Subject: Mist sprayer for the tractor linkage, 600 L

Hello,

We sell machines for orchards, vegetables and field edges from a catalogue. Growers want to treat tall or unreachable crops from the track. Please design a tractor-mounted mist sprayer with a fan and one cannon that the driver aims from the seat. We expect to sell 150 a year.

It carries 600 L of spray mix and blows up to 50 L/min, at 40 bar, 25 m in still air. The cannon must cover both sides and the rear, at least 240 degrees in all, and never point at the cab. It tilts from 20 degrees below level to 45 above. Side to side (180 degrees) may take 8 s, and lowest to highest 6 s. Growers work on slopes of up to 15 degrees.

The tractors have an ISO 730 category 2N linkage (lower pins 28 mm, span 683 mm, top pin 25.4 mm, mast height 610 mm). The power take-off is ISO 500 type 1, six splines, 540 rpm, with 50 kW. There are two double-acting oil outlets with half-inch ISO 7241 A couplers, 160 bar and at most 40 L/min. Older tractors have no implement socket, so don't count on electricity.

Empty mass should be 350 kg. Frame and tanks may be 1,400 mm wide and reach 1,600 mm behind the lower hitch pins. With the cannon lowered, the machine must pass a 2.4 m shed door standing on the floor, where two people roll it about empty.

Operators also need 30 L of clean water for rinsing and 15 L from a tap for washing hands. No more than 6 L of mix may stay behind when the tank runs dry. The fan's intake must be guarded to ISO 13857. The machine lives outdoors, wet with rain and chemicals.

Regards

---

**What the tractor gives, and where the weight goes**

The heaviest thing is the liquid, 600 kg, so I place it first. With the tank directly behind the hitch, its middle lies 0.40 m behind the lower pins and loads the linkage with 600 × 9.81 × 0.40 = 2.4 kN m. Putting the blower in front would push the tank back by about 0.6 m and raise that to 5.9 kN m. So the order is hitch, tank, blower, with the pump in a bay under the tank's front, and the drive shaft must pass under the tank.

The cannon needs a lot of air. I plan on about 11,000 m³/h, an estimate still to be tested. Through a barrel of 286 mm bore that is 3.06 / 0.064 = 48 m/s. The fan may take up to 130 N m at 2,430 rpm, or 33 kW. A fan on the aimed head with an oil motor would need 33 kW / 160 bar = 124 L/min, and the tractor gives 40. The fan therefore stays on the frame, is driven by the shaft, and only its air goes to the head.

**One shaft for pump and fan**

The power take-off enters a four-diaphragm pump with a through crankshaft. At 40 bar the eight nozzles take 50 L/min and the two agitators at most 26 each (2.5 mm jets at 89 m/s), 102 in all; the pump gives 120. At 50 bar it asks 10 kW, about 210 N m with losses. A cardan shaft goes on to a two-speed gearbox, 1:3.5 and 1:4.5, with a neutral for spraying without air or filling. An overrunning clutch lets the impeller run down freely.

A centrifugal clutch carries the impeller and slips at 130 N m. That limits the cardan shaft to 130 × 4.5 = 585 N m, against its rated 620. Gear losses and the spread of the clutch's friction can use up that 6 %, so its maker must first confirm at most 620 / 4.5 = 138 N m with both counted. Pump and slipping fan together ask 795 N m at 540 rpm, or 45 kW.

The impeller is 520 mm across with 24 forward-curved blades, laser cut with tabs that locate them in disc and shroud. Welding pulls the wheel, so its bore is milled true afterwards, and it is balanced in two planes with its clutch. The scroll is 2 mm sheet between 3 and 4 mm cheeks. It hangs on a closed drum welded to the gearbox's carrier, which keeps fan and housing square to each other; a plate stay ties its neck to the frame.

**A tank around a shaft**

A rotomoulded HDPE tank with 6 mm walls resists the chemicals and can take the odd shape. A welded steel tank of this shape would need many seams and a lining. The tank is 626 mm long and 1,230 wide. A tunnel 150 mm wide lets the 104 mm shaft guard through with 23 mm at each side. The tunnel parts the bottom into two wells: the wide one falls 1 in 15 to a sump, and the narrow one drains into it by a hose. Each has an agitator.

The tank sits in a belt of 50 × 40 × 5 angle and on a bearer under the wide well. Clamps press its ledges through rubber pads, and steel sleeves set the squeeze. The rinse tank lies on a tray at the left, the hand-wash tank in a seat in the main tank's shoulder. Their bolts go into blind inserts, so none passes through a wetted wall.

**The frame on three points**

The frame's load-bearing parts are S355, mostly sawn box section and laser-cut plate, MIG welded in a jig. At 150 a year that needs no tools of its own but the jig. Full, the machine weighs about 1,040 kg, with its centre about 0.55 m behind the pins. The top link then pulls 10.2 × 0.55 / 0.61 = 9.2 kN. Half of it bends each front post with 4.6 × 0.61 = 2.8 kN m. In a 60 × 80 × 5 box that is a nominal 140 MPa at the drain hole by its foot, with no help counted from belt and gusset. The mast beam, of the same section, sees about 46 MPa. These are figures at rest. The post yields at 355 / 140 = 2.5 times the load, so bumps, and fatigue at hole and weld, have to be worked out before release, and its wall thickened if they ask for it.

**Aiming without electricity**

Two oil outlets match two movements, so the driver steers with two spool levers and watches the jet.

For slewing, one cylinder on a lever can't reach 180 degrees, let alone 240. I use an orbital motor with a 22-tooth pinion on a slewing ring of 100 teeth. On a 15 degree slope the cannon's weight asks about 190 × sin 15 = 49 N m. The drive gives 400 working and 690 at its peak. At 25 degrees/s the motor turns at 19 rpm and takes 1.9 L/min. Welded stops at 223 mm radius take 690 / 0.223 = 3.1 kN and leave out the 90 degrees towards the cab. Ring seat and motor pilot are milled in one set-up after welding, because they fix the gears' centres.

For tilting, a cylinder of 40 bore, 25 rod and 410 stroke works between turret and arm. Its lever is 429 mm at the bottom and 132 at the top:

- Lowest: it pushes 6.3 kN × 0.429 = 2,700 N m before friction; the weight asks 190.
- Highest: it still has 830 N m; the weight asks about 70.

A relief valve holds both lines to 50 bar, since the tractor's 160 would more than triple the force on foot and clevis. Restrictors of 1.3 mm ahead of it pass about 8 L/min, so the valve, rated for 30, is never flooded. A pilot check valve holds the cannon if a hose fails.

A ribbed fabric duct bends with the tilt, so that joint needs no air seal. The slewing collar has a felt ring. The barrel is only 2 mm thick, so the arms hold it by an 8 mm yoke and a 6 mm band welded to both. Eight brass nozzles stand on a brass ring round the spun mouth.

**Hoses, assembly, service**

The two cylinder hoses and the spray hose leave the turret through a grommeted eye and hang in a free loop of 1.25 m, of which the slew takes up 1.05. The motor's hoses stay on the frame.

The welded groups are powder coated before anything is bolted on. Wheels, hitch pins, filter and valves come first. Pump and shaft go in next, then carrier and gearbox, shaft guard, impeller and scroll. Tanks, transition, ring, turret, arms and cannon follow. The lower half of the shaft guard comes off for greasing. The scroll has no hatch, so the impeller comes out only after the head that stands on it is lifted away and the scroll is drawn off. I accept that for a stiff, closed housing. But turret, cylinder and cannon alone weigh 33 + 7 + 30 = 70 kg, so a hoist takes first the head, then the scroll:

- Head: each arm has two 14 mm holes for shackles, 120 and 480 mm from the tilt axis. The ring's gear, 8 kg, stays behind. With the cannon lowered, the centre of the other 62 kg lies (30 × 0.65 + 7 × 0.28) / 62 = 0.35 m ahead of that axis, between the holes. If two of the four 1 m slings bear it all, each pulls about 320 N, and the 15 mm of steel above a hole sees 320 / (2 × 15 × 10) = 1 MPa in shear.
- Scroll: four M10 eye bolts go into the gear's tapped holes, which the head's screws have left free. Scroll, 46 kg, and transition, ring and slew motor, 39 kg, make about 85 kg. Two bolts alone would bear 43 kg each, and such a bolt may take 170 at a pull of 45 degrees.

**Check against the brief**

- 600 L: missed; I estimate 608 L to the brim, a figure still to be tested, which leaves almost no room for foam. The tank must grow to 600 × 1.05 = 630 L, the headroom usual on sprayers, and still clear the swinging cannon. The machine as drawn lacks this and the other changes I call for, and it can't be released before the main tank, the hand-wash tank and the wheels are put right, the points left open here are worked out and the empty mass is settled with the buyer.
- 25 m throw, and 50 L/min at 40 bar: to be tested.
- Slew: met, 270 degrees for 240, with the cab left out. Tilt: met, 27 below to 53 above level for 20 and 45.
- Times: met by the oil flow; 180 / 25 = 7.2 s of 8, and 0.52 L at 6 L/min = 5.2 s of 6. Opening its throttle makes up for the slew motor's leakage.
- 15 degree slope: met for the slew drive, 49 N m of 400. The tractor's lift and stability with 1,040 kg behind it aren't shown; they have to be worked out for the smallest tractor we allow.
- Linkage, shaft and couplers: met, to the standards named. Power: met, 45 kW of 50, and (620 + 210) × 56.5 = 47 kW at the cardan shaft's limit. Oil: met, about 10 L/min of 40 with both movements running.
- Empty mass 350 kg: missed. Frame 279, drive line 20, fan 22, turret 33, cylinder 7 and cannon 30 make 391 kg, 12 % over. I ask the buyer whether that, with the little a larger tank adds, will do; if not, the steel of frame, blower and head has to be worked out again to save at least 41 kg, as the frame's box sections, 63 kg by length and wall, can't give that alone.
- Width: met, 1,270 mm over the belt, and about 1,360 with the parked oil hoses, of 1,400. Reach behind the pins: met, 1,420 mm of 1,600. Height: met, 2,142 mm of 2,400 with the cannon lowered.
- Rolling by hand: missed as drawn. The four 125 mm nylon wheels stand on fixed axles, so the machine rolls only straight; two must become lockable castors. The effort is to be tested.
- Rinse water: met, about 0.47 × 0.27 × 0.30 m = 38 L for 30.
- Hand-wash water: missed. The tank holds about 15 L, but only 13 lie above the tap. It must gain 3 L there, one of them to cover the estimate, by a deeper seat, which the main tank has to make up for.
- 6 L left behind: to be tested.
- Intake guard: met; 16 mm slots and a 32 mm round hole in the middle, with the impeller 147 mm behind them where 120 is asked.
- Weather and chemicals: HDPE, brass and powder coat; the coating's life is to be tested.

One more weak spot: a cannon driven fast against a post with its mouth can still bend the yoke. This stays open: the blow has to be worked out, and the yoke stiffened or given a break-away joint.

design.py (build123d, millimetres) builds the pieces and their assembly, and ends with product, the parts list, where each made piece names the folder of its shop programs. Its other words: bodies: what moves as one, the first standing still; joins: how the copies of a body hold; joints: a tree, each at 0 in the pose drawn; stops: copies that meet at the end of a range; loops: pins that close a linkage; couples: gears, screws, belts and cables; rolls: how it runs on the floor; cables: drawn only; order: each copy with the way it comes from, and how far; show: about six seconds of the product at work; along: threaded on before the wire is fixed; slings: cloth or cord fast to two bodies; carries: the load of its use; yearly: how many are made in a year; spec: the ratings, loads, sizes and flows of such a product; drives: what moves each axis; tools: tool points with their payload; unit: two parts of one bought reducer or screw. Part 1 of 4:

FILE: design.py
"""Tractor-mounted 600 L mist sprayer with a centrifugal blower and a hydraulically aimed cannon."""

from functools import cache
from math import acos, atan2, cos, degrees, pi, radians, sin, tan

from build123d import *


# x runs rearward from the rear end of the base, y across, z up from the floor.

# ---- Frame: sections are (width, height, wall)
BASE_L, BASE_W, BASE_Z = 1370, 660, 75
RAIL, CROSS, POST, LEG, STRUT, STUB = (80, 60, 3), (60, 60, 3), (50, 80, 3), (40, 40, 2), (40, 60, 3), (40, 40, 3)
BELT = (50, 40, 5)
MAST = (60, 80, 5)  # the front posts and the beam between them, which the top link bends
BASE_TOP = BASE_Z + RAIL[1]
POST_DRAIN = (-MAST[0] / 2, 0, 9)  # in the front post's forward wall, just above the weld at its foot
RAIL_Y = (BASE_W - RAIL[0]) / 2
RAIL_L = BASE_L - CROSS[0]
RAIL_MITRE = degrees(atan2(CROSS[0], RAIL[0]))
CROSS_L = BASE_W - 2 * RAIL[0]
POST_X, POST_TOP = (-BASE_L + MAST[0] / 2, -697), 914
POST_FACES = (POST_X[0] + MAST[0] / 2, POST_X[1] - POST[0] / 2)
BELT_TOP, BELT_W = POST_TOP + BELT[2], 1270
BELT_Y = BELT_W / 2 - BELT[0]
TANK_X, BEARER_L = sum(POST_FACES) / 2, POST_FACES[1] - POST_FACES[0]
BELT_L = BEARER_L - 2 * BELT[2]
GUSSET = (80, 100, 6)
LEG_X, LEG_Y, SHELF_Z = (-1200, -965), (BASE_W - LEG[0]) / 2, 388
SHELF, TRAY_X, TRAY_Y, TRAY_T = (200, 40, 8), (-202, 145), (-520, -292), 4
POST_L, MAST_BEAM_L, LEG_L, BRACE_Z = POST_TOP - BASE_TOP, BASE_W - 2 * MAST[1], SHELF_Z - STUB[1] - BASE_TOP, 290
BRACE_L, SIDE_RAIL_L = POST_FACES[1] - LEG_X[1] - LEG[0] / 2, LEG_X[1] + LEG[0] / 2 - POST_FACES[0]
BULKHEAD_X, BULKHEAD_T, BULKHEAD_TOP, WINDOW = -610, 6, 908, (500, 180, 875)
TIE_L, TIE_Z = BULKHEAD_X - POST_X[1] - POST[0] / 2, (880, 220)
WHEEL_D, WHEEL_W, WHEEL_X, AXLE_D, AXLE_BAR = 125, 34, (-1325, -80), 20, 25
AXLE_SEAT, AXLE_L, AXLE_HOLE, AXLE_Y = 78, 125, 118.5, 255
PLATE_T, SPRING_PIN_D, CHAMFER, LEAD_IN = 8, 4, 1, 0.5

# ---- Hitch: ISO 730 category 2N
HITCH_X, HITCH_Z, HITCH_SPAN, MAST_H, MAST_GAP = -1420, 265, 683, 610, 52
LOWER_PIN_D, TOP_PIN_D, LINCH_HOLE = 28, 25.4, 12
PIN_COLLAR = (HITCH_SPAN - BASE_W) / 2 - PLATE_T
PIN_SHANK, PIN_THREAD, PIN_OUT, PIN_LINCH = MAST[1] + 2 * PLATE_T - 1, 34, 68, 55
PIN_SCREW_D, PIN_RELIEF, PIN_COLLAR_D, PIN_NOSE = 24, (19.6, 5), 38, 3
TOP_PIN_L, TOP_PIN_LINCH, TOP_PIN_HEAD = 93, 77, (34, 10)
SLEEVE = (40, 5)
PANEL_W, PANEL_Z, PANEL_SHELF, PANEL_T, COUPLER_PITCH = 240, (880, 1085), 70, 4, 45

# ---- Tanks: x from the tank's middle
TANK_L, TANK_W, TANK_TOP, TANK_BOTTOM, TANK_WALL = 626, 1230, 1440, 322, 6
TANK_STEP, SHOULDER_R, BELLY_GAP, NOTCH_Y, NOTCH_Z = 11, 245, 6, -280, 742
SEAT_R, BELLY_PLAY = 10, 5  # the band has a flat of 14 mm on the belt's ends, between which it has this play, and of 20 on its sides
BELLY_L = BELT_L - 2 * BELLY_PLAY
FLUTES, FLUTE_PITCH, FLUTE_R, FLUTE_DEPTH, FLUTE_Z = 7, 108, 90, 6, 1275  # in the rear wall, and alike in the front one
TUNNEL_Y, FLOOR_FOOT, FLOOR_RUN, FLOOR_LAND = 75, 130, 15, (280, 345)  # the wide well's floor falls 1 in 15 toward the shaft's tunnel, and is level over the bearer
BEARER_Z = TANK_BOTTOM + (FLOOR_LAND[0] - FLOOR_FOOT) / FLOOR_RUN
FILLER_Y, FILLER_D, FILLER_Z = 180, 256, 1455
LEDGE_Z, GROOVE_W, GROOVE_DEPTH, CLAMP_Y, CLAMP_PLATE, CLAMP_OFFSET = 960, 92, 42, 607, (68, 36, 6), 4
CLAMP_SLEEVE, CLAMP_SLOT, PAD_T, PAD_GAP = (16, 3.5), (30, 594), 3, 2.5  # the sleeve sets the rubber pad's squeeze
CLAMP_SLEEVE_L = LEDGE_Z + PAD_GAP - BELT_TOP
SUMP, SUMP_Y, SUMP_INLET, SUMP_OUTLET, PORT_D, TAIL_D, TAIL_BORE = (130, 110, 100), 193, 58, 20, 32, 32, 26
CROSS_X, WELL_Y, RETURN_Z = 150, -178, 1090  # the hose from the narrow well to the sump, and the bypass
AGITATOR_AT, AGITATOR_AIM = [(-30, WELL_Y), (-170, 440)], (0, -30)  # one in each well
SMALL_WALL, NECK_D, NECK_H, NECK_BORE, NECK_PAD, BOSS_H = 4, 72, 23, 60, 100, 10
WASH_W, WASH_BACK, WASH_NOSE, WASH_NECK_Y, WASH_BOSS = 266, -305, 1178, -436, (55, 1390)
WASH_CHEEK = 66  # from the nose up to the straight sides
WASH_FLANK = 2 * WASH_CHEEK / WASH_W
WASH_ROOM, WASH_PLAY, BRACKET_W, BRACKET_T, BRACKET_Y = 24, 3, 150, 4, -235
WASH_TOP, TAP_Z, TAP_Y, TAP_RECESS, TAP_DROP, VENT_Y = TANK_TOP + 20, 1262, -560, 72, 11, -356
RINSE_TOP, RINSE_BOTTOM = (730, 702), SHELF_Z + SHELF[2] + TRAY_T
RINSE_NECK, RINSE_OUTLET = (186, -447, 722), (180, -365)
RINSE_BOSSES = [(x, y) for x in (-120, 105) for y in (-350, -470)]  # sunk in the floor
SHORT_LEG_L = BEARER_Z - STUB[1] - BASE_TOP

# ---- Drive line
SHAFT_Z, PUMP_X, PUMP_L, PUMP_H, PUMP_HOLES = 400, -1250, 200, 120, (150, 190)
PUMP_PLATE, STRUT_LEAN, STRUT_Y = (200, 260, PLATE_T), 38, 200
STRUT_L = (SHAFT_Z - PUMP_H - PLATE_T - BASE_TOP) / cos(radians(STRUT_LEAN))
SPLINE_D, SPLINE_ROOT, SPLINE_W, STUB_L, STUB_HOLE, STUB_GROOVE = 34.8, 29, 8.6, 76, 25, (38, 29.4, 6.8)  # ISO 500 type 1, 1 3/8 inch
GEARBOX_L, GEARBOX_HOLES, SNOUT_D, FAN_RATIOS = 148, (130, 130), 100, (4.5, 3.5)
TAB_T, FILTER_HOLES = 6, 70
FILTER_AT = (-900, BASE_W / 2 + TAB_T, 245)
GUARD_TUBE, GUARD_SEAT, SELECTOR_AT, SELECTOR_L = (104, 98), 20, (128, -20, -80), 260

# ---- Blower
FAN_Z, SCROLL_X, SCROLL_W, CHEEK_T, DRIVE_CHEEK_T, WRAPPER_T = 550, -60, 406, 3, 4, 2
CHEEK_X = (SCROLL_X - SCROLL_W, SCROLL_X - CHEEK_T)
INNER_X = CHEEK_X[0] + DRIVE_CHEEK_T
OUTLET_Y, OUTLET_Z, FLANGE_W, FLANGE_T, FLANGE_HOLES = 85, 1060, 462, 4, 434
# The wrapper from the near lip of the outlet: straight, then radius and angle of a bend
VOLUTE = [(55, 200, 20), (65, 50, -91), (5, 327, 169), (5, 522, 37), (5, 388, 90), (None, 150, -45)]
STAYS, STAY_D, STAY_TAP, INNER_W = [(291, 176), (330, -51), (-15, 463), (170, 463)], 16, (18, 23), SCROLL_W - CHEEK_T - DRIVE_CHEEK_T
BAFFLE_Z, BAFFLE_HOLES = 1020, 196
DRAIN_D, DRAIN_AT = 8, 30
GRILLE_D, GRILLE_OPEN, GRILLE_PCD, GRILLE_T, GRILLE_PITCH, GRILLE_BAR = 504, 364, 466, 3, 23, 7
INLET_D, INLET_L, INLET_T = 360, 152, 1.5
HATCH_D, HATCH_PCD, DRUM_FLANGE, DRUM_T, DRUM_SLEEVE_R, DRIVER_HOLE = 530, 570, (600, 5), 3, 115, 22
CARRIER_W, CARRIER_HAT, CARRIER_DEPTH, CARRIER_T, CARRIER_Z = 624, 440, 56, 4, (238, 872)
CARRIER_BOLT_Y, CARRIER_BOLT_Z = 280, (275, 462, 649, 836)
CARRIER_X = BULKHEAD_X + BULKHEAD_T
CARRIER_FACE = CARRIER_X + CARRIER_DEPTH
DRUM_R, DRUM_L, DRUM_FLANGE_X = (HATCH_D - 1) / 2, 90, CHEEK_X[0] - DRUM_FLANGE[1]  # the drum's end is the spigot that the scroll hangs on
NECK_Y, NECK_STAY_T, NECK_BOLTS = OUTLET_Y + SCROLL_W / 2, 5, [(x, 1022) for x in (-440, -405, -370)]
RELIEF_AT, RELIEF_HOLES, RELIEF_PORTS, HOSE_CLAMP_AT = (-565, 948), 40, 32, (-505, 995)  # x and z on the neck stay
IMPELLER_D, EYE_D, DISC_T, SHROUD_T, BLADES, BLADE_W, BLADE_T = 520, 366, 4, 3, 24, 220, 2
TAB_ARC, TAB_SLOT = 34, (4, 24.8)  # each blade stands with a tab in the disc and one in the shroud
# The coated wheel is balanced with its clutch: each plane has two screws, moved round their ring of holes and trimmed with washers. They are drawn opposed
BALANCE_PCD, BALANCE_HOLES = (340, 390), 12
BLADE_ROOT, BLADE_R, BLADE_ARC, BLADE_ENTRY = 198, 42, 90, -40  # forward curved
HUB_X, HUB_L, HUB_D, HUB_SPIGOT, HUB_PCD, FAN_SHAFT_D, FAN_KEY = -445, 64, 70, 16, 106, 35, (10, 8, 50)
DISC_X, HUB_WASHER_T, CLUTCH_D = HUB_X + HUB_SPIGOT - DISC_T, 6, 150
KEYWAY_DEPTH = 3.3  # DIN 6885

# ---- Slew
SLEW_X, SLEW_POSE, SLEW_RANGE = SCROLL_X - SCROLL_W / 2, 13, 270
SLEW_ENDS = [90 + side * SLEW_RANGE / 2 for side in (-1, 1)]  # from straight left
SLEW_Z, SLEW_T, SLEW_D, THROAT_D = 1271, 12, 434, 276
SLEW_TOP = SLEW_Z + SLEW_T
SEAT_DEPTH, SEAT_PLAY, SLEW_DRAINS = 2, 0.1, 386  # the seats of ring and spacers are milled after welding
RING_Z = SLEW_TOP - SEAT_DEPTH
TRANSITION_T, TRANSITION_CORNER = 2, 14
TRANSITION_H = SLEW_Z - OUTLET_Z - 2 * FLANGE_T - 1.1
MODULE, RING_TEETH, PINION_TEETH, BACKLASH = 4, 100, 22, 0.3
MOTOR_Y = -MODULE * (RING_TEETH + PINION_TEETH) / 2
RING_BORE, RING_RACE, RING_H, RING_RISE, RING_PCD = 300, 346, 36, 8, (320, 370)
MOTOR_PILOT, MOTOR_HOLES, MOTOR_SHAFT_D, MOTOR_KEY, MOTOR_FLANGE = 82.5, 106.4, 25, (8, 7, 32), 18  # SAE A two-bolt
PINION_Z, PINION_W, PINION_WASHER_T, FELT_T, FELT_SQUEEZE = SLEW_Z + 17, 38, 4, 12, 1.9
GUARD_R, GUARD_H, GUARD_T, GUARD_GAP = 212, 74, 2, 16
GREASE_HOLE = (20, 95, 35)  # across, degrees from the gap, above the plate
COVER, COVER_T, COVER_Y, COVER_HOLES, COVER_SPACER, COVER_GAP = (110, 92, 86), 2, -207, (84, -283), (14, 3.5), 1
COVER_SPACER_L = COVER_GAP + COVER[2] - COVER_T
LUG, LUG_R, STRIKER_H, STRIKER_T, STRIKER_AZIMUTH = (20, 40, 97), GUARD_R + 1, 26, 12, 14
DUCT_D, DUCT_T, SEAM = 290, 2, 0.4
COLLAR_Z, TABLE_Z, TABLE_D, TABLE_T, TABLE_EAR = (RING_Z + 3, 1640), 1386, 410, 12, (470, 110)
TABLE_TOP = TABLE_Z + TABLE_T
HOSE_EYE, HOSE_EYE_D, HOSE_EYE_R = (268, 88), 48, 38  # leads the three hoses off the turret, on the side that never passes the slew motor
SPACER_D, SPACER_BORE, SPACER_L = 20, 10.2, TABLE_Z + SEAT_DEPTH - RING_Z - RING_RISE - RING_H

# ---- Tilt: in the turret's frame x runs along the tilt axis, and the cannon points to -y
PIVOT_Y, PIVOT_Z, TILT_RANGE = 15, 1930, 80
UPRIGHT, UPRIGHT_X, UPRIGHT_TOP = (90, 26, 4), 206, 1960
STAY_Z, STAY_W, STAY_T, STAY_R, POST_TIE, POST_TIE_Y, POST_TIE_Z = 1556, 72, 6, 175, (30, 5), 190, 1650
ARM_X, ARM_H, ARM_T, ARM_TAIL, ARM_DROOP, BARREL_DROOP = 193, 100, 10, 48, 10, 27
YOKE_AT = (630, -8)  # along the arm and above its middle line
LIFT_D, LIFT_AT = 14, [(120, 28), (480, 28)]  # likewise; four shackles lift the head, whose centre lies between them
PIVOT_D, BUSH_D, BUSH_FLANGE, PIN_HEAD, PIN_SCREW = 25, 30, (42, 2.3), (36, 8), (16, 24)
PIN_HOLE, DOUBLER, FOOT_CHEEK = PIN_SCREW[0] + 0.25, (72, 56, 8), (102, 6)
JOURNAL_D, BUSH_TIGHT, PIVOT_PLAY = PIVOT_D - 0.12, 0.06, 1  # pressing closes the bush by 0.05
HOOP, HOOP_R, HOOP_Y, HOOP_LINE = (40, 4), 10, -310, [(ARM_X, 1880), (ARM_X, 2032), (138, 2120), (0, 2142)]
CYLINDER_X, CYLINDER_FOOT_Z, CLEVIS_AT = 262, 1445, (584, -90)
BORE, ROD_D, STROKE, EYE_W, OIL_BAR, RELIEF_BAR = 40, 25, 410, 46, 160, 50
CLEVIS, CLEVIS_H, CLEVIS_TOE, CLEVIS_R = (58, 50, 5), 94, 26, 7.5
CYLINDER_PIN_L = CLEVIS[0] - CLEVIS[2] + 0.5
BOSS_L = CYLINDER_X - EYE_W / 2 - 0.5 - UPRIGHT_X - UPRIGHT[2]
BOSS_D, FOOT_PIN_L = 45, BOSS_L + EYE_W + 1

# ---- Cannon: z runs along the barrel from the yoke's face
BARREL_Z, YOKE_D, YOKE_T, YOKE_EAR, YOKE_FLANGE, YOKE_R = (-85, 225), 320, 8, (-45, 62), 94, 16
YOKE_BOLTS = [(-36, 34), (-76, 22), (-80, -30)]  # the third lies behind the clevis
BAND, MOUTH_SCREW_Z, TIP_HOLE = (48, 6), 30, 8
BAND_R = DUCT_D / 2 + BAND[1] + 0.1
MOUTH_T, MOUTH_Z, MOUTH_R = 1.5, (8, 55, 270, 378), (151.5, 192)
DIAMONDS, DIAMOND, DIAMOND_Z, DIAMOND_R = 20, (38, 58), 188, 3
NOZZLES, NOZZLE_Z, MANIFOLD_R, MANIFOLD_TUBE, MANIFOLD_ARC, FEED_AZIMUTH = 8, 325, 223, (18, 2), 336, 225
G14, G14_CORE, G14_PITCH = 13.16, 11.8, 1.337  # G1/4
SPIGOT_D, NOZZLE_BOSS_D, NOZZLE_BOSS_L, NOZZLE_BORE, NOZZLE_TAP = 10, 19, 20, 6, (13, 16)
NOZZLE_SPIGOT, PLUG_D, PLUG_L = (SPIGOT_D - 0.1, 4), MANIFOLD_TUBE[0] - 2 * MANIFOLD_TUBE[1] - 0.15, (3, 5)
ELBOW_R, CUFF_Z, CUFF_END, CLAMP_W, RIB_PITCH, RIB_H, FABRIC_T = 290, 1593, -24, 32, 20, 7, 1.2
CUFF_SQUEEZE = 0.3
CUFF_R = DUCT_D / 2 + FABRIC_T - CUFF_SQUEEZE / 2

TANK_AT = Pos(TANK_X, 0, 0)
SLEW_AT = Pos(SLEW_X, OUTLET_Y, 0)
TURRET = SLEW_AT * Rot(0, 0, SLEW_POSE)
PIVOT = Pos(0, PIVOT_Y, PIVOT_Z) * Rot(ARM_DROOP, 0, 0)
YOKE = Pos(0, -YOKE_AT[0], YOKE_AT[1]) * Rot(90 + BARREL_DROOP - ARM_DROOP, 0, 0)
ARMS = TURRET * PIVOT
CANNON = ARMS * YOKE
BOTTOM = (Align.CENTER, Align.CENTER, Align.MIN)
X, Y, Z = Vector(1, 0, 0), Vector(0, 1, 0), Vector(0, 0, 1)
SIDES = (-1, 1)


# ---------------------------------------------------------------- Features that several pieces share

def at(x, y, z, up=Z, along=None):
    """A place whose z axis points up and whose x axis points along."""
    return Location(Plane((x, y, z), x_dir=along or (Y if abs(up.X) > 0.9 else X), z_dir=up))


def point(place, x=0, y=0, z=0):
    return (place * Pos(x, y, z)).position


def way(place, direction):
    return point(place, *direction) - place.position


def polar(radius, angle):
    return radius * cos(radians(angle)), radius * sin(radians(angle))


def circle_of(diameter, count, start=0):
    return [polar(diameter / 2, start + 360 * k / count) for k in range(count)]


def outline(corners, inset=0):
    """A face with the corners (x, y) or (x, y, radius), drawn inset inside them."""
    with BuildSketch() as sketch:
        Polygon(*[c[:2] for c in corners], align=None)
        for x, y, radius in (c for c in corners if len(c) > 2):
            fillet(sketch.vertices().sort_by_distance((x, y, 0))[0], radius)
    face = sketch.face()
    return Face(face.outer_wire().offset_2d(-inset)) if inset else face


def bent_section(line, t, radius):
    """The section of a bent sheet that lies to the left of a line of sharp corners."""
    line = [Vector(*p) for p in line]
    normals = [Z.cross(b - a).normalized() for a, b in zip(line, line[1:])]
    face, back = [tuple(line[0])[:2]], [tuple(line[0] + normals[0] * t)[:2]]
    for corner, a, b in zip(line[1:], normals, normals[1:]):
        left = a.cross(b).Z > 0
        face.append((*tuple(corner)[:2], radius + t * left))
        back.append((*tuple(corner + (a + b) * (t / (1 + a.dot(b))))[:2], radius + t * (not left)))
    return outline([*face, tuple(line[-1])[:2], tuple(line[-1] + normals[-1] * t)[:2], *back[::-1]])


def slab(plane, face, start, end, edge=0):
    """A face drawn out between two offsets of a plane, with the edges of both ends rounded."""
    with BuildPart() as body:
        extrude(plane.offset(start) * face, end - start, dir=plane.z_dir)
        if edge:
            fillet([e for f in body.faces().filter_by(plane) for e in f.edges()], edge)
    return body.part


def turned(corners):
    """A body of revolution about z from the corners (radius, z) of its half section."""
    section = outline(corners)
    with BuildPart() as body:
        revolve(Plane.XZ * section, Axis.Z)
    return body.part


def rod(diameter, start, end):
    """A cylinder between two points."""
    start, end = Vector(start), Vector(end)
    return Solid.make_cylinder(diameter / 2, (end - start).length, Plane(start, z_dir=end - start))


def hexagon(flats, start, end):
    """A hexagon bar between two points."""
    start, end = Vector(start), Vector(end)
    return slab(Plane(start, z_dir=end - start), outline(circle_of(flats / cos(pi / 6), 6)), 0, (end - start).length)


def plate(face, t, *holes):
    """A flat piece on z = 0. Holes: (diameter, places)."""
    with BuildPart() as piece:
        with BuildSketch():
            add(face)
            for diameter, places in holes:
                with Locations(*places):
                    Circle(diameter / 2, mode=Mode.SUBTRACT)
        extrude(amount=t)
    return piece.part


def rounded(x, y, radius):
    """The corners of a rectangle between two x and two y."""
    return [(x[0], y[0], radius), (x[1], y[0], radius), (x[1], y[1], radius), (x[0], y[1], radius)]


def box_tube(section, length, start=0, end=0):
    """A length of box section along z, with its two mitres."""
    w, h, wall = section
    a, b = w * tan(radians(start)), w * tan(radians(end))
    cuts = outline([(-w, -a), (w, a), (w, length + b), (-w, length - b)])
    with BuildPart() as tube:
        with BuildSketch(Plane.XY.offset(-2 * w)):
            RectangleRounded(w, h, 2 * wall)
            RectangleRounded(w - 2 * wall, h - 2 * wall, wall, mode=Mode.SUBTRACT)
        extrude(amount=length + 4 * w)
        add(slab(Plane.XZ, cuts, -h, h), mode=Mode.INTERSECT)
    return tube.part


def seam_angle(radius):
    return degrees(SEAM / radius)


def rolled(radius, t, height, gap=None):
    """A rolled shell of that outside radius on z = 0, open by gap degrees (or its seam) on the +x side."""
    gap = gap or seam_angle(radius)
    with BuildPart() as shell:
        with BuildSketch(Plane.XZ.rotated((0, 0, gap / 2))):
            with Locations((radius - t / 2, height / 2)):
                Rectangle(t, height)
        revolve(axis=Axis.Z, revolution_arc=360 - gap)
    return shell.part


def gear_face(teeth):
    """Involute teeth of 20 degrees, the first on +x."""
    pitch = MODULE * teeth / 2
    base, tip, root = pitch * cos(radians(20)), pitch + MODULE, pitch - 1.25 * MODULE
    involute = lambda r: degrees(tan(acos(base / r)) - acos(base / r))
    half = lambda r: degrees((pi * MODULE / 2 - BACKLASH) / 2 / pitch) + involute(pitch) - involute(max(r, base))
    foot = max(base, root + 0.4 * MODULE)
    heel, toe = (half(foot) + degrees(share * MODULE / root) for share in (0.11, 0.34))
    edges = []
    for middle in (360 * k / teeth for k in range(teeth)):
        for side in SIDES:
            edges.append(Edge.make_three_point_arc(*[polar(r, middle + side * half(r)) for r in (foot, (foot + tip) / 2, tip)]))
            edges.append(Edge.make_three_point_arc(*[polar(r, middle + side * a) for r, a in ((foot, half(foot)), (root + 0.17 * MODULE, heel), (root, toe))]))
        edges.append(Edge.make_three_point_arc(*[polar(tip, middle + k * half(tip)) for k in (-1, 0, 1)]))
        edges.append(Edge.make_line(polar(root, middle + toe), polar(root, middle + 360 / teeth - toe)))
    return Face(Wire(edges))


def splines(start, end, play=0):
    """Six straight splines along z: ISO 500 type 1."""
    with BuildPart() as shaft:
        with BuildSketch(Plane.XY.offset(start)):
            Circle(SPLINE_ROOT / 2 + play)
            for angle in (0, 60, 120):
                Rectangle(2 * SPLINE_D, SPLINE_W + 2 * play, rotation=angle)
            Circle(SPLINE_D / 2 + play, mode=Mode.INTERSECT)
        extrude(amount=end - start)
    return shaft.part


def make_key(key):
    """A parallel key of DIN 6885 form A along z, its underside on x = 0."""
    w, h, length = key
    with BuildPart() as body:
        with BuildSketch(Plane.YZ):
            SlotOverall(length, w, rotation=90)
        extrude(amount=h)
    return body.part


# ---------------------------------------------------------------- Frame

def make_base_rail():
    return box_tube(RAIL, RAIL_L, -RAIL_MITRE, RAIL_MITRE)


def make_end_member():
    return box_tube(CROSS, 2 * RAIL_Y, RAIL_MITRE - 90, 90 - RAIL_MITRE)


def make_cross_member():
    return box_tube(CROSS, CROSS_L)


def make_post():
    return box_tube(POST, POST_L)


def make_front_post():
    """The belt covers only a part of its top; rain and wash water run out at its foot."""
    drain = Vector(POST_DRAIN)
    with BuildPart() as post:
        add(box_tube(MAST, POST_L))
        add(rod(DRAIN_D, drain - X, drain + X * 2 * MAST[2]), mode=Mode.SUBTRACT)
    return post.part


def make_mast_beam():
    return box_tube(MAST, MAST_BEAM_L)


def make_leg():
    return box_tube(LEG, LEG_L)


def make_short_leg():
    return box_tube(LEG, SHORT_LEG_L)


def make_bearer():
    """Runs from post to post under the tank's wide well."""
    return box_tube(STUB, BEARER_L)


def make_side_rail():
    """Ties the front post to the legs, under the rinse tank."""
    return box_tube(STUB, SIDE_RAIL_L)


def make_brace():
    return box_tube(LEG, BRACE_L)


def make_bulkhead_tie():
    return box_tube(STUB, TIE_L)


def make_pump_strut():
    return box_tube(STRUT, STRUT_L, STRUT_LEAN, STRUT_LEAN)


def angle_bar(section, length):
    w, h, t = section
    return slab(Plane.XY, outline([(0, 0), (w, 0), (w, t), (t, t), (t, h), (0, h)]), 0, length)


def make_belt_end():
    return angle_bar(BELT, BELT_W)


def make_belt_side():
    with BuildPart() as angle:
        add(angle_bar(BELT, BELT_L))
        add(rod(9, (CLAMP_Y - BELT_Y, -1, BELT_L / 2), (CLAMP_Y - BELT_Y, BELT[2] + 1, BELT_L / 2)), mode=Mode.SUBTRACT)
    return angle.part


def make_gusset():
    w, h, t = GUSSET
    return plate(outline([(10, 0), (w, 0), (w, 8), (8, h), (0, h), (0, 10)]), t)


def make_shelf():
    length, w, t = SHELF
    return plate(outline([(0, -w / 2, 4), (length, -w / 2, 10), (length, w / 2, 10), (0, w / 2, 4)]), t)


def make_tray():
    """The rinse tank's floor lies on it."""
    return plate(outline(rounded(TRAY_X, TRAY_Y, 20)), TRAY_T, (9, RINSE_BOSSES))


def make_hitch_lug():
    back = POST_X[0] + 10 - HITCH_X
    return plate(outline([(-36, -70, 12), (back, -70, 5), (back, 125, 5), (45, 125, 10), (-36, 25, 35)]), PLATE_T, (LOWER_PIN_D + 0.5, [(0, 0)]))


def make_hitch_sleeve():
    """Lies between two lugs, so that the pin's nut clamps through solid metal."""
    diameter, wall = SLEEVE
    return make_washer(diameter - 2 * wall, diameter, MAST[1])


def make_mast_plate():
    back = -BASE_L - HITCH_X
    return plate(outline([(-36, -30, 28), (back, -30), (back, 38), (-36, 38, 28)]), PLATE_T, (TOP_PIN_D + 0.6, [(0, 0)]))


def grid(w, h):
    return [(a * w / 2, b * h / 2) for a in SIDES for b in SIDES]


def make_pump_plate():
    w, h, t = PUMP_PLATE
    return plate(outline([(-w / 2, -h / 2, 10), (w / 2, -h / 2, 10), (w / 2, h / 2, 10), (-w / 2, h / 2, 10)]), t, (13.5, grid(*PUMP_HOLES)), (90, [(0, 0)]))


def make_filter_tab():
    top = BEARER_Z - 10 - FILTER_AT[2]
    return plate(outline([(-55, -18, 10), (55, -18, 10), (55, top, 3), (-55, top, 3)]), TAB_T, (9, [(s * FILTER_HOLES / 2, 0) for s in SIDES]))


CARRIER_BOLTS = [(s * CARRIER_BOLT_Y, z) for s in SIDES for z in CARRIER_BOLT_Z]


def make_bulkhead():
    half, (window, sill, head) = BASE_W / 2, WINDOW
    face = outline([(-half, BASE_TOP), (half, BASE_TOP), (half, BULKHEAD_TOP, 6), (-half, BULKHEAD_TOP, 6)])
    opening = outline([(-window / 2, sill, 8), (window / 2, sill, 8), (window / 2, head, 8), (-window / 2, head, 8)])
    return plate(face - opening, BULKHEAD_T, (11, CARRIER_BOLTS))


COUPLERS = [(COUPLER_PITCH * k - PANEL_W / 2 + 25, -PANEL_SHELF + 24) for k in range(4)]
REGULATOR_HOLES = [(y, PANEL_Z[1] - 72) for y in (45, 100)]


def make_control_panel():
    """Carries the regulator, and the hose couplers while the machine is parked."""
    low, high = PANEL_Z
    with BuildPart() as panel:
        add(slab(Plane.YZ, bent_section([(0, low), (0, high), (-PANEL_SHELF, high)], PANEL_T, PANEL_T), -PANEL_W / 2, PANEL_W / 2))
        fillet(panel.edges().filter_by(Axis.Z).group_by(Axis.Y)[0], 8)
        for x, y in COUPLERS:
            add(rod(22, (x, y, high - 9), (x, y, high + 1)), mode=Mode.SUBTRACT)
        for x, z in REGULATOR_HOLES:
            add(rod(9, (x, 1, z), (x, -9, z)), mode=Mode.SUBTRACT)
    return panel.part


def make_stub_axle():
    bar, seat = AXLE_BAR / 2, AXLE_D / 2
    with BuildPart() as axle:
        add(turned([(0, 0), (bar - CHAMFER, 0), (bar, CHAMFER), (bar, AXLE_SEAT), (seat, AXLE_SEAT), (seat, AXLE_L - CHAMFER), (seat - CHAMFER, AXLE_L), (0, AXLE_L)]))
        add(rod(SPRING_PIN_D, (0, -bar, AXLE_HOLE), (0, bar, AXLE_HOLE)), mode=Mode.SUBTRACT)
    return axle.part


def make_lower_pin():
    r, tip, end, collar = LOWER_PIN_D / 2, -PIN_SHANK - PIN_THREAD, PIN_COLLAR + PIN_OUT, PIN_COLLAR_D / 2
    screw, (relief_d, relief) = PIN_SCREW_D / 2, PIN_RELIEF
    with BuildPart() as pin:
        add(turned([(0, tip), (screw - 2, tip), (screw, tip + 2), (screw, -PIN_SHANK - relief), (relief_d / 2, -PIN_SHANK - relief), (relief_d / 2, -PIN_SHANK), (r - LEAD_IN, -PIN_SHANK),
                    (r, LEAD_IN - PIN_SHANK), (r, 0), (collar, 0), (collar, PIN_COLLAR), (r, PIN_COLLAR), (r, end - PIN_NOSE), (r - PIN_NOSE, end), (0, end)]))
        add(rod(LINCH_HOLE, (0, -20, PIN_COLLAR + PIN_LINCH), (0, 20, PIN_COLLAR + PIN_LINCH)), mode=Mode.SUBTRACT)
    return pin.part


def make_top_pin():
    r, head, h = TOP_PIN_D / 2, TOP_PIN_HEAD[0] / 2, TOP_PIN_HEAD[1]
    with BuildPart() as pin:
        add(turned([(0, -h), (head - CHAMFER, -h), (head, CHAMFER - h), (head, 0), (r, 0), (r, TOP_PIN_L - PIN_NOSE), (r - PIN_NOSE, TOP_PIN_L), (0, TOP_PIN_L)]))
        add(rod(LINCH_HOLE, (0, -20, TOP_PIN_LINCH), (0, 20, TOP_PIN_LINCH)), mode=Mode.SUBTRACT)
    return pin.part


# ---------------------------------------------------------------- Tanks: each form is drawn at an inset, 0 outside and one wall inside

def corner(radius, inset):
    """The radius of an outside corner; inside, the melt lies a little thicker there, and more so in a tight one."""
    return max(radius - inset + 0.8, inset + 0.1 * (radius - SEAT_R)) if inset else radius


def wash_seat(narrow, inset, nose=100):
    """The hand-wash tank seen from the side, with its pointed nose."""
    half = WASH_W / 2 - narrow
    return outline([(-half, WASH_NOSE + WASH_CHEEK, 45), (0, WASH_NOSE + narrow * WASH_FLANK, nose), (half, WASH_NOSE + WASH_CHEEK, 45), (half, 1600), (-half, 1600)], inset)


def wave_band(inset):
    """The tank's lower band, whose top edge runs in three arcs across the front and rear walls."""
    with BuildSketch() as wave:
        with BuildLine():
            Polyline((-700, 1236), (-700, 800), (700, 800), (700, 1236))
            for side in SIDES:
                Line((side * 700, 1236), (side * 520, 1236))
                TangentArc((side * 520, 1236), (side * 200, 1135), tangent=(-side, 0))
            ThreePointArc((-200, 1135), (0, 1198), (200, 1135))
        make_face()
        fillet(wave.vertices().sort_by(lambda v: abs(v.X))[:2], 30)
    crest = Face(wave.face().outer_wire().offset_2d(-inset)) if inset else wave.face()
    with BuildPart() as band:
        with BuildSketch(Plane.XY.offset(BELT_TOP + inset)):
            RectangleRounded(TANK_L - 2 * inset, TANK_W - 2 * inset, 95 - inset)
        extrude(amount=400)
        add(slab(Plane.YZ, crest, -TANK_L, TANK_L), mode=Mode.INTERSECT)
        walls = band.faces().filter_by(lambda f: f.bounding_box().min.Z < LEDGE_Z)
        fillet([e for f in walls for e in f.edges() if e.bounding_box().min.Z > LEDGE_Z], 36 - inset)
        fillet(band.faces().sort_by(Axis.Z)[0].edges(), corner(SEAT_R, inset))
    return band.part


def floor_z(y):
    """The tank's underside at y. The narrow well is a level trough, on which the tank stands in the shop."""
    level = min(max(y, FLOOR_LAND[0]), FLOOR_LAND[1]) - FLOOR_LAND[0]
    return TANK_BOTTOM + max(y - FLOOR_FOOT - level, 0) / FLOOR_RUN


def in_floor(x, y, aim):
    """A place on the tank's underside: z points out of it, and x is turned by aim from the rear."""
    out = Vector(0, 1 if y > FLOOR_FOOT else 0, -FLOOR_RUN).normalized()
    return at(x, y, floor_z(y), out) * Rot(0, 0, -aim)


def flute(inset):
    """An upright groove of the dome, which runs out in its shoulder."""
    r = FLUTE_R + inset
    with BuildPart() as groove:
        with BuildSketch(Plane.XZ):
            with BuildLine():
                Polyline((0, -r), (0, 300), (r, 300), (r, 0))
                RadiusArc((r, 0), (0, -r), r)
            make_face()
        revolve(axis=Axis.Z)
    return groove.part


def sleeve_slot(side, inset):
    """The slot in the ledge for the clamp's sleeve, seen from above."""
    with BuildSketch() as slot:
        with Locations((0, side * (CLAMP_SLOT[1] + 50))):
            SlotOverall(100 + 2 * inset, CLAMP_SLOT[0] + 2 * inset, rotation=90)
    return slot.face()


@cache
def tank_form(inset):
    i, dome_w, dome_l, belly_w = inset, TANK_W / 2 - TANK_STEP, TANK_L / 2 - TANK_STEP, BELT_Y - BELLY_GAP
    dome = outline([(-dome_w, 1000, 90), (dome_w, 1000, 90), (dome_w, TANK_TOP, SHOULDER_R), (-dome_w, TANK_TOP, SHOULDER_R)], i)
    arch = [(-TUNNEL_Y, TANK_BOTTOM, 45), (-TUNNEL_Y, SHAFT_Z + 80, 70), (TUNNEL_Y, SHAFT_Z + 80, 70), (TUNNEL_Y, TANK_BOTTOM, 45)]
    floor = [(NOTCH_Y, TANK_BOTTOM, 45), *arch, (FLOOR_FOOT, TANK_BOTTOM, 100), *[(y, BEARER_Z, 200) for y in FLOOR_LAND], (belly_w, floor_z(belly_w), 90)]
    belly = outline([*floor, (belly_w, 990, 45), (-belly_w, 990, 45), (-belly_w, NOTCH_Z, 45), (NOTCH_Y, NOTCH_Z, 20)], i)
    mound = outline([(-100, TANK_TOP - 20), (262, TANK_TOP - 20), (172, FILLER_Z, 40), (-100, FILLER_Z)], i) & outline([(0, 0), (400, 0), (400, 2000), (0, 2000)])
    pump_bay = outline([(-178, 200, 50), (178, 200, 50), (178, 620, 90), (-178, 620, 90)], -i)
    cap_scoop = outline([(135, 600, 60), (500, 600, 60), (500, 872, 60), (135, 872, 100)], -i)
    wash_pocket = Pos(0, WASH_PLAY * WASH_FLANK) * wash_seat(-WASH_PLAY, -i, 80)  # the hand-wash tank lies on its two flanks
    with BuildPart() as form:
        add(wave_band(i))
        add(slab(Plane.YZ, dome, -dome_l + i, dome_l - i, 84 - i))
        fillet(form.edges(Select.NEW), 14 + i)
        add(slab(Plane.YZ, belly, -BELLY_L / 2 + i, BELLY_L / 2 - i, 40 - i))
        fillet(form.edges(Select.NEW), BELLY_PLAY + 0.75 * i)
        for side in SIDES:
            with Locations(*[Pos(side * (dome_l + FLUTE_R - FLUTE_DEPTH), FLUTE_PITCH * (k - FLUTES // 2), FLUTE_Z) * Rot(0, 0, 90 - side * 90) for k in range(FLUTES)]):
                add(flute(i), mode=Mode.SUBTRACT)
        revolve(Plane.XZ.offset(-FILLER_Y) * mound.face(), Axis((0, FILLER_Y, 0), Z))
        for hollow_place in (slab(Plane.YZ, pump_bay, -500, -112 + i, 30 + i), slab(Plane.XZ, cap_scoop, 385 - i, 800, 30 + i), slab(Plane.XZ, wash_pocket, -WASH_BACK - WASH_ROOM - i, 800, 14 + i)):
            add(hollow_place, mode=Mode.SUBTRACT)
            fillet(form.edges(Select.NEW), corner(16, i))
        for side in SIDES:
            with BuildPart(mode=Mode.PRIVATE) as groove:
                with Locations((0, side * (TANK_W / 2 - GROOVE_DEPTH + 100), LEDGE_Z - i)):
                    Box(GROOVE_W + 2 * i, 200 + 2 * i, 600, align=BOTTOM)
                fillet(groove.edges(), 10 + i)
            for hollow_place, radius in ((groove.part, 12), (slab(Plane.XY, sleeve_slot(side, i), 800, 1100), 9)):
                add(hollow_place, mode=Mode.SUBTRACT)
                fillet(form.edges(Select.NEW), corner(radius, i))
    return form.part


# Places with z out of the wall. On the tank: the narrow well's outlet, the bypass and the sump. On the sump: its inlet and its outlet
WELL_PORT, RETURN_PORT, SUMP_SEAT = in_floor(CROSS_X, WELL_Y, 90), at(-TANK_L / 2, 0, RETURN_Z, -X, -Z), in_floor(CROSS_X, SUMP_Y, 0)
SUMP_PORTS = [at(0, SUMP[1] / 2, SUMP_INLET, Y), at(SUMP_OUTLET, 0, SUMP[2], Z, -Y)]
AGITATOR_PORTS = [in_floor(x, y, aim) for (x, y), aim in zip(AGITATOR_AT, AGITATOR_AIM)]


def tank_ports():
    """Diameter, place on the outer skin and inward direction of each drilled hole."""
    return [(diameter, place.position, way(place, -Z)) for diameter, places in ((PORT_D, [WELL_PORT, RETURN_PORT]), (NECK_BORE, [SUMP_SEAT, *AGITATOR_PORTS])) for place in places]


def hollow(form, wall, openings):
    """A rotomoulded skin with its openings (diameter, place, inward direction)."""
    with BuildPart() as tank:
        add(form(0))
        for diameter, place, inward in openings:
            add(rod(diameter, Vector(place) - inward, Vector(place) + inward * (wall + 2)), mode=Mode.SUBTRACT)
        add(form(wall), mode=Mode.SUBTRACT)
    return tank.part


def make_main_tank():
    return hollow(tank_form, TANK_WALL, [(FILLER_D, (0, FILLER_Y, FILLER_Z), -Z), *tank_ports()])


def sump_form(inset):
    length, w, depth = SUMP
    return slab(Plane.XY, outline(rounded((-length / 2, length / 2), (-w / 2, w / 2), 25), inset), inset, depth - inset, 14 - inset)


def sump_ports():
    return [(NECK_BORE, (0, 0, 0), Z), *[(PORT_D, place.position, way(place, -Z)) for place in SUMP_PORTS]]


def make_sump():
    """Welded under the low side of the wide well."""
    return hollow(sump_form, TANK_WALL, sump_ports())


def wash_layer(proud, narrow, edge, inset):
    """A layer of the hand-wash tank that follows the main tank's shoulder."""
    face, top, back = -TANK_W / 2 - proud, TANK_TOP + 6 + proud, WASH_BACK - narrow / 8
    shoulder = outline([(face, 1100), (back, 1100), (back, top), (face, top, SHOULDER_R + proud)], inset)
    with BuildPart() as layer:
        add(slab(Plane.YZ, shoulder, -WASH_W, WASH_W))
        add(slab(Plane.XZ, wash_seat(narrow, inset), 0, 800), mode=Mode.INTERSECT)
        normals = lambda edge: [f.normal_at(edge @ 0.5) for f in layer.faces() if any(edge.is_same(e) for e in f.edges())]
        fillet(layer.edges().filter_by(lambda e: normals(e)[0].dot(normals(e)[1]) < 0.99), edge - inset)
    return layer.part


@cache
def wash_form(inset):
    y, pad = WASH_NECK_Y, NECK_PAD / 2
    with BuildPart() as form:
        add(wash_layer(2, 0, 10, inset))
        add(wash_layer(14, 26, 34, inset))
        fillet(form.edges(Select.NEW), 2 + inset)
        add(slab(Plane.XY, outline([(-pad, y - pad, pad - 0.5), (pad, y - pad, pad - 0.5), (pad, VENT_Y - 10, 12), (-pad, VENT_Y - 10, 12)], inset), 1390, WASH_TOP - inset, 10 - inset))
        add(slab(Plane.XZ, Face(Wire.make_circle(TAP_RECESS / 2 + inset, Plane((0, TAP_Z, 0)))), -TAP_Y - inset, 800, 8 + inset), mode=Mode.SUBTRACT)
        fillet(form.edges(Select.NEW), 6 - inset)
    return form.part


def wash_ports():
    return [(NECK_BORE, (0, WASH_NECK_Y, WASH_TOP), -Z), (12, (0, TAP_Y, TAP_Z - TAP_DROP), Y), (8, (0, VENT_Y, WASH_TOP), -Z)]


def make_hand_wash_tank():
    return hollow(wash_form, SMALL_WALL, wash_ports())


@cache
def rinse_form(inset):
    i, low, (front, rear), back = inset, RINSE_BOTTOM, RINSE_TOP, NOTCH_Y - 2 * BELLY_GAP
    side = outline([(-196, low), (228, low), (268, rear), (-268, front)], i)
    end = outline([(-535, low), (back, low), (back, 760), (-600, 760)], i)
    pocket = outline([(-50, low - BOSS_H), (42, low - BOSS_H), (22, low + BOSS_H, 6), (-50, low + BOSS_H)], -i) & outline([(0, 0), (100, 0), (100, 1000), (0, 1000)])
    with BuildPart() as form:
        add(slab(Plane.XZ, side, 0, 800))
        add(slab(Plane.YZ, end, -400, 400), mode=Mode.INTERSECT)
        fillet(form.edges().filter_by(lambda e: abs((e % 0).Z) > 0.5), 34 - i)
        fillet([e for f in form.faces() if abs(f.normal_at().Z) > 0.9 for e in f.edges()], 16 - i)
        add(slab(Plane.XY, Face(Wire.make_circle(NECK_PAD / 2 - i, Plane((*RINSE_NECK[:2], 0)))), rear - 30, RINSE_NECK[2] - i, 10 - i))
        fillet(form.edges(Select.NEW), 2 + i)
        for x, y in RINSE_BOSSES:
            revolve(Plane.XZ.shift_origin((x, 0, 0)).offset(-y) * pocket.face(), Axis((x, y, 0), Z), mode=Mode.SUBTRACT)
            fillet(form.edges(Select.NEW), 8 - i)
    return form.part


def rinse_ports():
    return [(NECK_BORE, RINSE_NECK, -Z), (PORT_D, (*RINSE_OUTLET, RINSE_BOTTOM), Z)]


def make_rinse_tank():
    return hollow(rinse_form, SMALL_WALL, rinse_ports())


def clamp_face():
    w, h, _ = CLAMP_PLATE
    return outline(rounded((-w / 2, w / 2), (-h / 2 - CLAMP_OFFSET, h / 2 - CLAMP_OFFSET), 5))


def make_tank_clamp():
    """Bolted down on its sleeve; it presses the tank's ledge through a pad, on both sides of the bolt."""
    return plate(clamp_face(), CLAMP_PLATE[2], (9, [(0, 0)]))


def make_clamp_sleeve():
    diameter, wall = CLAMP_SLEEVE
    return make_washer(diameter - 2 * wall, diameter, CLAMP_SLEEVE_L)


def make_tank_pad():
    """Lies under the clamp, round the sleeve."""
    return plate(clamp_face(), PAD_T, (CLAMP_SLEEVE[0] + 0.4, [(0, 0)]))


BRACKET_FACE, BRACKET_TOP = WASH_BACK + BOSS_H, TANK_TOP + BOSS_H + BRACKET_T


def make_wash_bracket():
    """Holds the hand-wash tank in its seat by blind bosses on both tanks; the slots let it settle there."""
    (x, z), t = WASH_BOSS, BRACKET_T
    section = bent_section([(BRACKET_Y + 18, BRACKET_TOP), (BRACKET_FACE, BRACKET_TOP), (BRACKET_FACE, z - 22)], t, t)
    with BuildPart() as bracket:
        add(slab(Plane.YZ, section, -BRACKET_W / 2, BRACKET_W / 2))
        fillet(bracket.edges().filter_by(Axis.Z).group_by(Axis.Y)[-1], 10)
        with BuildSketch(Plane.XZ.offset(-BRACKET_FACE)):
            with Locations((-x, z), (x, z)):
                SlotOverall(15, 9, rotation=90)
        extrude(amount=-t, mode=Mode.SUBTRACT)
        for side in SIDES:
            add(rod(9, (side * x, BRACKET_Y, BRACKET_TOP), (side * x, BRACKET_Y, BRACKET_TOP - t)), mode=Mode.SUBTRACT)
    return bracket.part


# ---------------------------------------------------------------- Blower: flat pieces have x across the machine, y up and the fan's axis at the origin

def volute(inset):
    """The wrapper's line from the near lip of the outlet round to the far one, inset from its outer face."""
    place, heading, edges = Vector(OUTLET_Y - SCROLL_W / 2, OUTLET_Z - FAN_Z), -90, []
    left = lambda angle: Vector(*polar(1, angle + 90))
    for straight, radius, angle in VOLUTE:
        reach = radius if angle > 0 else -radius
        if straight is None:
            straight = (OUTLET_Y + SCROLL_W / 2 - place.X - ((left(heading) - left(heading + angle)) * reach).X) / cos(radians(heading))
        start = place + Vector(*polar(straight, heading))
        centre = start + left(heading) * reach
        edges.append(Edge.make_line(place + left(heading) * inset, start + left(heading) * inset))
        edges.append(Edge.make_three_point_arc(*[centre - left(heading + angle * k / 2) * (reach - inset) for k in range(3)]))
        heading += angle
        place = centre - left(heading) * reach
    return [*edges, Edge.make_line(place + left(heading) * inset, (place.X - inset, OUTLET_Z - FAN_Z))]


def scroll_face(inset=0):
    line = volute(inset)
    return Face(Wire([*line, Edge.make_line(line[-1] @ 1, line[0] @ 0)]))


def scroll_drain():
    """The lowest point of the wrapper, where rain and spray run out."""
    belly = min(volute(0), key=lambda edge: edge.bounding_box().min.Y)
    return belly.arc_center - Y * belly.radius + Z * DRAIN_AT


def make_wrapper():
    outer, inner = volute(0), volute(WRAPPER_T)
    section = Face(Wire([*outer, Edge.make_line(outer[-1] @ 1, inner[-1] @ 1), *inner, Edge.make_line(inner[0] @ 0, outer[0] @ 0)]))
    width, lip = INNER_W, OUTLET_Y - SCROLL_W / 2
    with BuildPart() as wrapper:
        extrude(section, width, dir=Z)
        for side in SIDES:
            z = (width + side * BAFFLE_HOLES) / 2
            add(rod(9, (lip - 1, BAFFLE_Z + 8 - FAN_Z, z), (lip + 4, BAFFLE_Z + 8 - FAN_Z, z)), mode=Mode.SUBTRACT)
        for x, z in NECK_BOLTS:
            add(rod(10.5, (NECK_Y + 1, z - FAN_Z, x - INNER_X), (NECK_Y - 4, z - FAN_Z, x - INNER_X)), mode=Mode.SUBTRACT)
        add(rod(DRAIN_D, scroll_drain() - Y, scroll_drain() + Y * 2 * WRAPPER_T), mode=Mode.SUBTRACT)
    return wrapper.part


def make_intake_cheek():
    return plate(scroll_face(), CHEEK_T, (INLET_D + 40, [(0, 0)]), (10.5, circle_of(GRILLE_PCD, 8)), (9, STAYS))


HATCH_BOLTS = circle_of(HATCH_PCD, 6, 30)


def make_drive_cheek():
    return plate(scroll_face(), DRIVE_CHEEK_T, (HATCH_D, [(0, 0)]), (10.5, HATCH_BOLTS), (9, STAYS))


def make_scroll_stay():
    r, length = STAY_D / 2, INNER_W
    with BuildPart() as stay:
        add(turned([(0, 0), (r, 0), (r, length), (0, length)]))
        for end, inward in ((0, 1), (length, -1)):
            add(rod(8, (0, 0, end), (0, 0, end + inward * STAY_TAP[0])), mode=Mode.SUBTRACT)
            add(rod(6.8, (0, 0, end), (0, 0, end + inward * STAY_TAP[1])), mode=Mode.SUBTRACT)
    return stay.part


def make_neck_baffle():
    """Leads the air off the near lip of the outlet."""
    half = BAFFLE_HOLES / 2 + 40
    with BuildPart() as baffle:
        add(slab(Plane.YZ, bent_section([(34, 72), (0, 22), (0, -16)], WRAPPER_T, WRAPPER_T), -half, half))
        for side in SIDES:
            add(rod(9, (side * BAFFLE_HOLES / 2, -1, 0), (side * BAFFLE_HOLES / 2, 4, 0)), mode=Mode.SUBTRACT)
    return baffle.part


def twelve_sided(half, corner):
    """Corners of a square of that half width, each cut by two sides of length corner."""
    a, b = corner * sin(pi / 6), corner * cos(pi / 6)
    quarter = [(half, half - a - b), (half - a, half - a), (half - a - b, half)]
    return [tuple(Vector(*p).rotate(Axis.Z, 90 * k))[:2] for k in range(4) for p in quarter]


TRANSITION_FOOT = SCROLL_W / 2 - TRANSITION_T
FLANGE_BOLTS = [(a * FLANGE_HOLES / 2, b * FLANGE_HOLES / 2) for a in (-1, 0, 1) for b in (-1, 0, 1) if a or b]


def make_outlet_flange():
    half = FLANGE_W / 2
    face = outline([(-half, -half, 6), (half, -half, 6), (half, half, 6), (-half, half, 6)])
    return plate(face - outline(twelve_sided(TRANSITION_FOOT - 1, TRANSITION_CORNER)), FLANGE_T, (9, FLANGE_BOLTS))

def make_transition_half():
    """Square to round in six brake bends."""
    top = THROAT_D / 2 + 2
    with BuildPart() as passage:
        add(Solid.make_loft([Wire.make_polygon([(*p, z) for p in twelve_sided(*size)]) for z, size in ((0, (TRANSITION_FOOT, TRANSITION_CORNER)), (TRANSITION_H, (top, 2 * top * tan(pi / 12))))], True))
        facets = [Face(Wire.make_polygon([e @ 0 for e in f.outer_wire().order_edges()])) for f in passage.faces()]
    with BuildPart() as passage:
        add(Solid(Shell(facets)).fix())
        fillet(passage.edges().filter_by(lambda e: e.length > TRANSITION_H and abs((e % 0).Z) > 0.5), TRANSITION_T)
        split(bisect_by=Plane.YZ.offset(0.05))
    skin = Shell(passage.faces().filter_by(lambda f: 0.05 < f.normal_at().Z < 0.95))
    with BuildPart() as half:
        add(Solid.thicken(skin, TRANSITION_T))
    return half.part


def make_grille():
    with BuildPart() as grille:
        with BuildSketch(mode=Mode.PRIVATE) as slots:
            for ring in range(7):
                outer = GRILLE_OPEN / 2 - ring * GRILLE_PITCH
                Circle(outer)
                Circle(outer - GRILLE_PITCH + GRILLE_BAR, mode=Mode.SUBTRACT)
            for spoke in range(4):
                Rectangle(GRILLE_D, GRILLE_BAR if spoke % 2 else 12, rotation=45 * spoke, mode=Mode.SUBTRACT)
        with BuildSketch():
            Circle(GRILLE_D / 2)
            add(slots.sketch, mode=Mode.SUBTRACT)
            Circle(16, mode=Mode.SUBTRACT)
            with PolarLocations(GRILLE_PCD / 2, 8):
                Circle(4.5, mode=Mode.SUBTRACT)
        extrude(amount=GRILLE_T)
    return grille.part


INLET_LINE = [(INLET_D / 2 - 10, 0), (INLET_D / 2 - 4, 0), (INLET_D / 2 + 4, INLET_L - INLET_T), (GRILLE_D / 2 - 3, INLET_L - INLET_T)]
INLET_RADII = (3, 12)


def make_inlet_cone():
    """Spun; its flange lies under the grille and its lip reaches into the impeller's eye."""
    (a, b, c, d), t = INLET_LINE, INLET_T
    lean = atan2(c[0] - b[0], c[1] - b[1])
    shift = t * (1 - sin(lean)) / cos(lean)
    with BuildPart() as cone:
        add(turned([a, (*b, INLET_RADII[0]), (*c, INLET_RADII[1] + t), d, (d[0], d[1] - t), (c[0] + shift, c[1] - t, INLET_RADII[1]), (b[0] + shift, -t, INLET_RADII[0] + t), (a[0], -t)]))
        for x, y in circle_of(GRILLE_PCD, 8):
            add(rod(9, (x, y, d[1] - 5), (x, y, d[1] + 1)), mode=Mode.SUBTRACT)
    return cone.part


def make_fan_carrier():
    half, hat, depth, t = CARRIER_W / 2, CARRIER_HAT / 2 - CARRIER_T, CARRIER_DEPTH - CARRIER_T, CARRIER_T
    section = bent_section([(-half, 0), (-hat, 0), (-hat, depth), (hat, depth), (hat, 0), (half, 0)], t, t)
    holes = [(11, x, z - FAN_Z) for x, z in CARRIER_BOLTS] + [(13.5, *p) for p in grid(*GEARBOX_HOLES)] + [(SNOUT_D + 0.5, 0, 0)]
    holes += [(DRIVER_HOLE, x, y) for x, y in HATCH_BOLTS if abs(x) < hat]
    with BuildPart() as carrier:
        add(slab(Plane.XZ, section, FAN_Z - CARRIER_Z[1], FAN_Z - CARRIER_Z[0]))
        for diameter, x, y in holes:
            add(rod(diameter, (x, y, -1), (x, y, CARRIER_DEPTH + 1)), mode=Mode.SUBTRACT)
    return carrier.part


def make_fan_drum():
    """Welded with sleeve and back plate to the carrier: a closed box, which holds gearbox and scroll square to each other."""
    with BuildPart() as drum:
        add(rolled(DRUM_R, DRUM_T, DRUM_L))
        add(rod(DRAIN_D, (0, -DRUM_R - 1, DRUM_L / 2), (0, 2 * DRUM_T - DRUM_R, DRUM_L / 2)), mode=Mode.SUBTRACT)
    return drum.part


def make_drum_sleeve():
    return rolled(DRUM_SLEEVE_R, DRUM_T, DRUM_L)


def make_back_plate():
    return plate(Face(Wire.make_circle(DRUM_R - DRUM_T - 0.1)), DRUM_T, (2 * DRUM_SLEEVE_R + 0.2, [(0, 0)]))


def make_drum_flange():
    diameter, t = DRUM_FLANGE
    with BuildSketch() as ring:
        Circle(diameter / 2)
        with PolarLocations(HATCH_D / 2 + 12 + 50, 1, 120):
            Rectangle(100, diameter, mode=Mode.SUBTRACT)
    return plate(ring.face(), t, (2 * DRUM_R + 0.2, [(0, 0)]), (9, HATCH_BOLTS), (DRIVER_HOLE + 4, [(y, z - FAN_Z) for y, z in CARRIER_BOLTS]))


RELIEF_BOLTS = [(RELIEF_AT[0] + side * RELIEF_HOLES / 2, RELIEF_AT[1]) for side in SIDES]


def make_neck_stay():
    """Stands on the far tie and is bolted to the scroll's neck, so that the head can't nod. Drawn in x and z."""
    post, sill, (front, z), (rear, _) = BULKHEAD_X - TIE_L, TIE_Z[0] + STUB[1] / 2, NECK_BOLTS[0], NECK_BOLTS[-1]
    foot = [(post, sill), (BULKHEAD_X, sill), (BULKHEAD_X, BULKHEAD_TOP), (RELIEF_AT[0] + 30, BULKHEAD_TOP, 20)]
    head = [(front - 35, z - 18, 10), (rear + 18, z - 18, 8), (rear + 18, z + 18, 8), (HOSE_CLAMP_AT[0] - 25, z + 18, 40), (post, sill + 45, 15)]
    return plate(outline([*foot, *head]), NECK_STAY_T, (9, [*NECK_BOLTS, *RELIEF_BOLTS, HOSE_CLAMP_AT]))


BLADE = Pos(BLADE_ROOT, 0, 0) * Rot(0, 0, BLADE_ENTRY + 90 + BLADE_ARC / 2) * Pos(*polar(BLADE_R, -BLADE_ARC / 2), 0)
BLADE_PLACES = [Rot(0, 0, 360 * k / BLADES) * BLADE for k in range(BLADES)]
BALANCE_PLACES = [circle_of(diameter, BALANCE_HOLES, 180 / BLADES) for diameter in BALANCE_PCD]


def slotted_wheel():
    """The face of disc and shroud, with a slot for each blade's tab."""
    middle = (BLADE_R + (BLADE_R - BLADE_T) * cos(radians(TAB_ARC / 2))) / 2
    with BuildSketch() as face:
        Circle(IMPELLER_D / 2)
        with Locations(*BLADE_PLACES), Locations((-middle, 0)):
            Rectangle(*TAB_SLOT, mode=Mode.SUBTRACT)
    return face.face()


def make_impeller_disc(bore=HUB_D):
    """Its bore is cut true to the rim after welding, and sits on the clutch's spigot."""
    return plate(slotted_wheel(), DISC_T, (bore, [(0, 0)]), (11, circle_of(HUB_PCD, 6)), (9, BALANCE_PLACES[0]))


def make_impeller_shroud():
    return plate(slotted_wheel(), SHROUD_T, (EYE_D, [(0, 0)]), (9, BALANCE_PLACES[1]))


def make_impeller_blade():
    with BuildPart() as blade:
        add(rolled(BLADE_R, BLADE_T, BLADE_W, 360 - BLADE_ARC))
        with Locations((0, 0, -DISC_T)):
            add(rolled(BLADE_R, BLADE_T, DISC_T + BLADE_W + SHROUD_T, 360 - TAB_ARC))
    return blade.part


def make_hub_washer():
    return plate(Face(Wire.make_circle(28)), HUB_WASHER_T, (13, [(0, 0)]))


# ---------------------------------------------------------------- Slew

COVER_SCREWS = [(s * COVER_HOLES[0] / 2, COVER_HOLES[1]) for s in SIDES]
MOTOR_BOLTS = [(s * MOTOR_HOLES / 2, MOTOR_Y) for s in SIDES]
LUGS = [Rot(0, 0, end + STRIKER_AZIMUTH) * Pos(LUG_R + LUG[0] / 2, s * (STRIKER_T + LUG[1]) / 2, 0) for s, end in zip(SIDES, SLEW_ENDS)]


def make_slew_plate(pilot=MOTOR_PILOT + SEAT_PLAY):
    """The ring's seat and the motor's pilot are milled in one set-up after welding, which fixes the gears' centres."""
    with BuildSketch() as face:
        Circle(SLEW_D / 2)
        with Locations((0, COVER_Y - COVER[1] - 3)):
            RectangleRounded(138, 130, 8, align=(Align.CENTER, Align.MIN))
        with Locations(*LUGS), Locations((-LUG[0] / 2, 0)):
            RectangleRounded(2 * LUG[0] + 10, LUG[1] + 10, 5)
    with BuildPart() as piece:
        add(plate(face.face(), SLEW_T, (THROAT_D, [(0, 0)]), (pilot, [(0, MOTOR_Y)]), (12, MOTOR_BOLTS), (8, circle_of(RING_PCD[0], 8, 22.5)), (6, COVER_SCREWS), (9, circle_of(SLEW_DRAINS, 4, 45))))
        add(rod(RING_RACE + SEAT_PLAY, (0, 0, SLEW_T - SEAT_DEPTH), (0, 0, SLEW_T)), mode=Mode.SUBTRACT)
    return piece.part
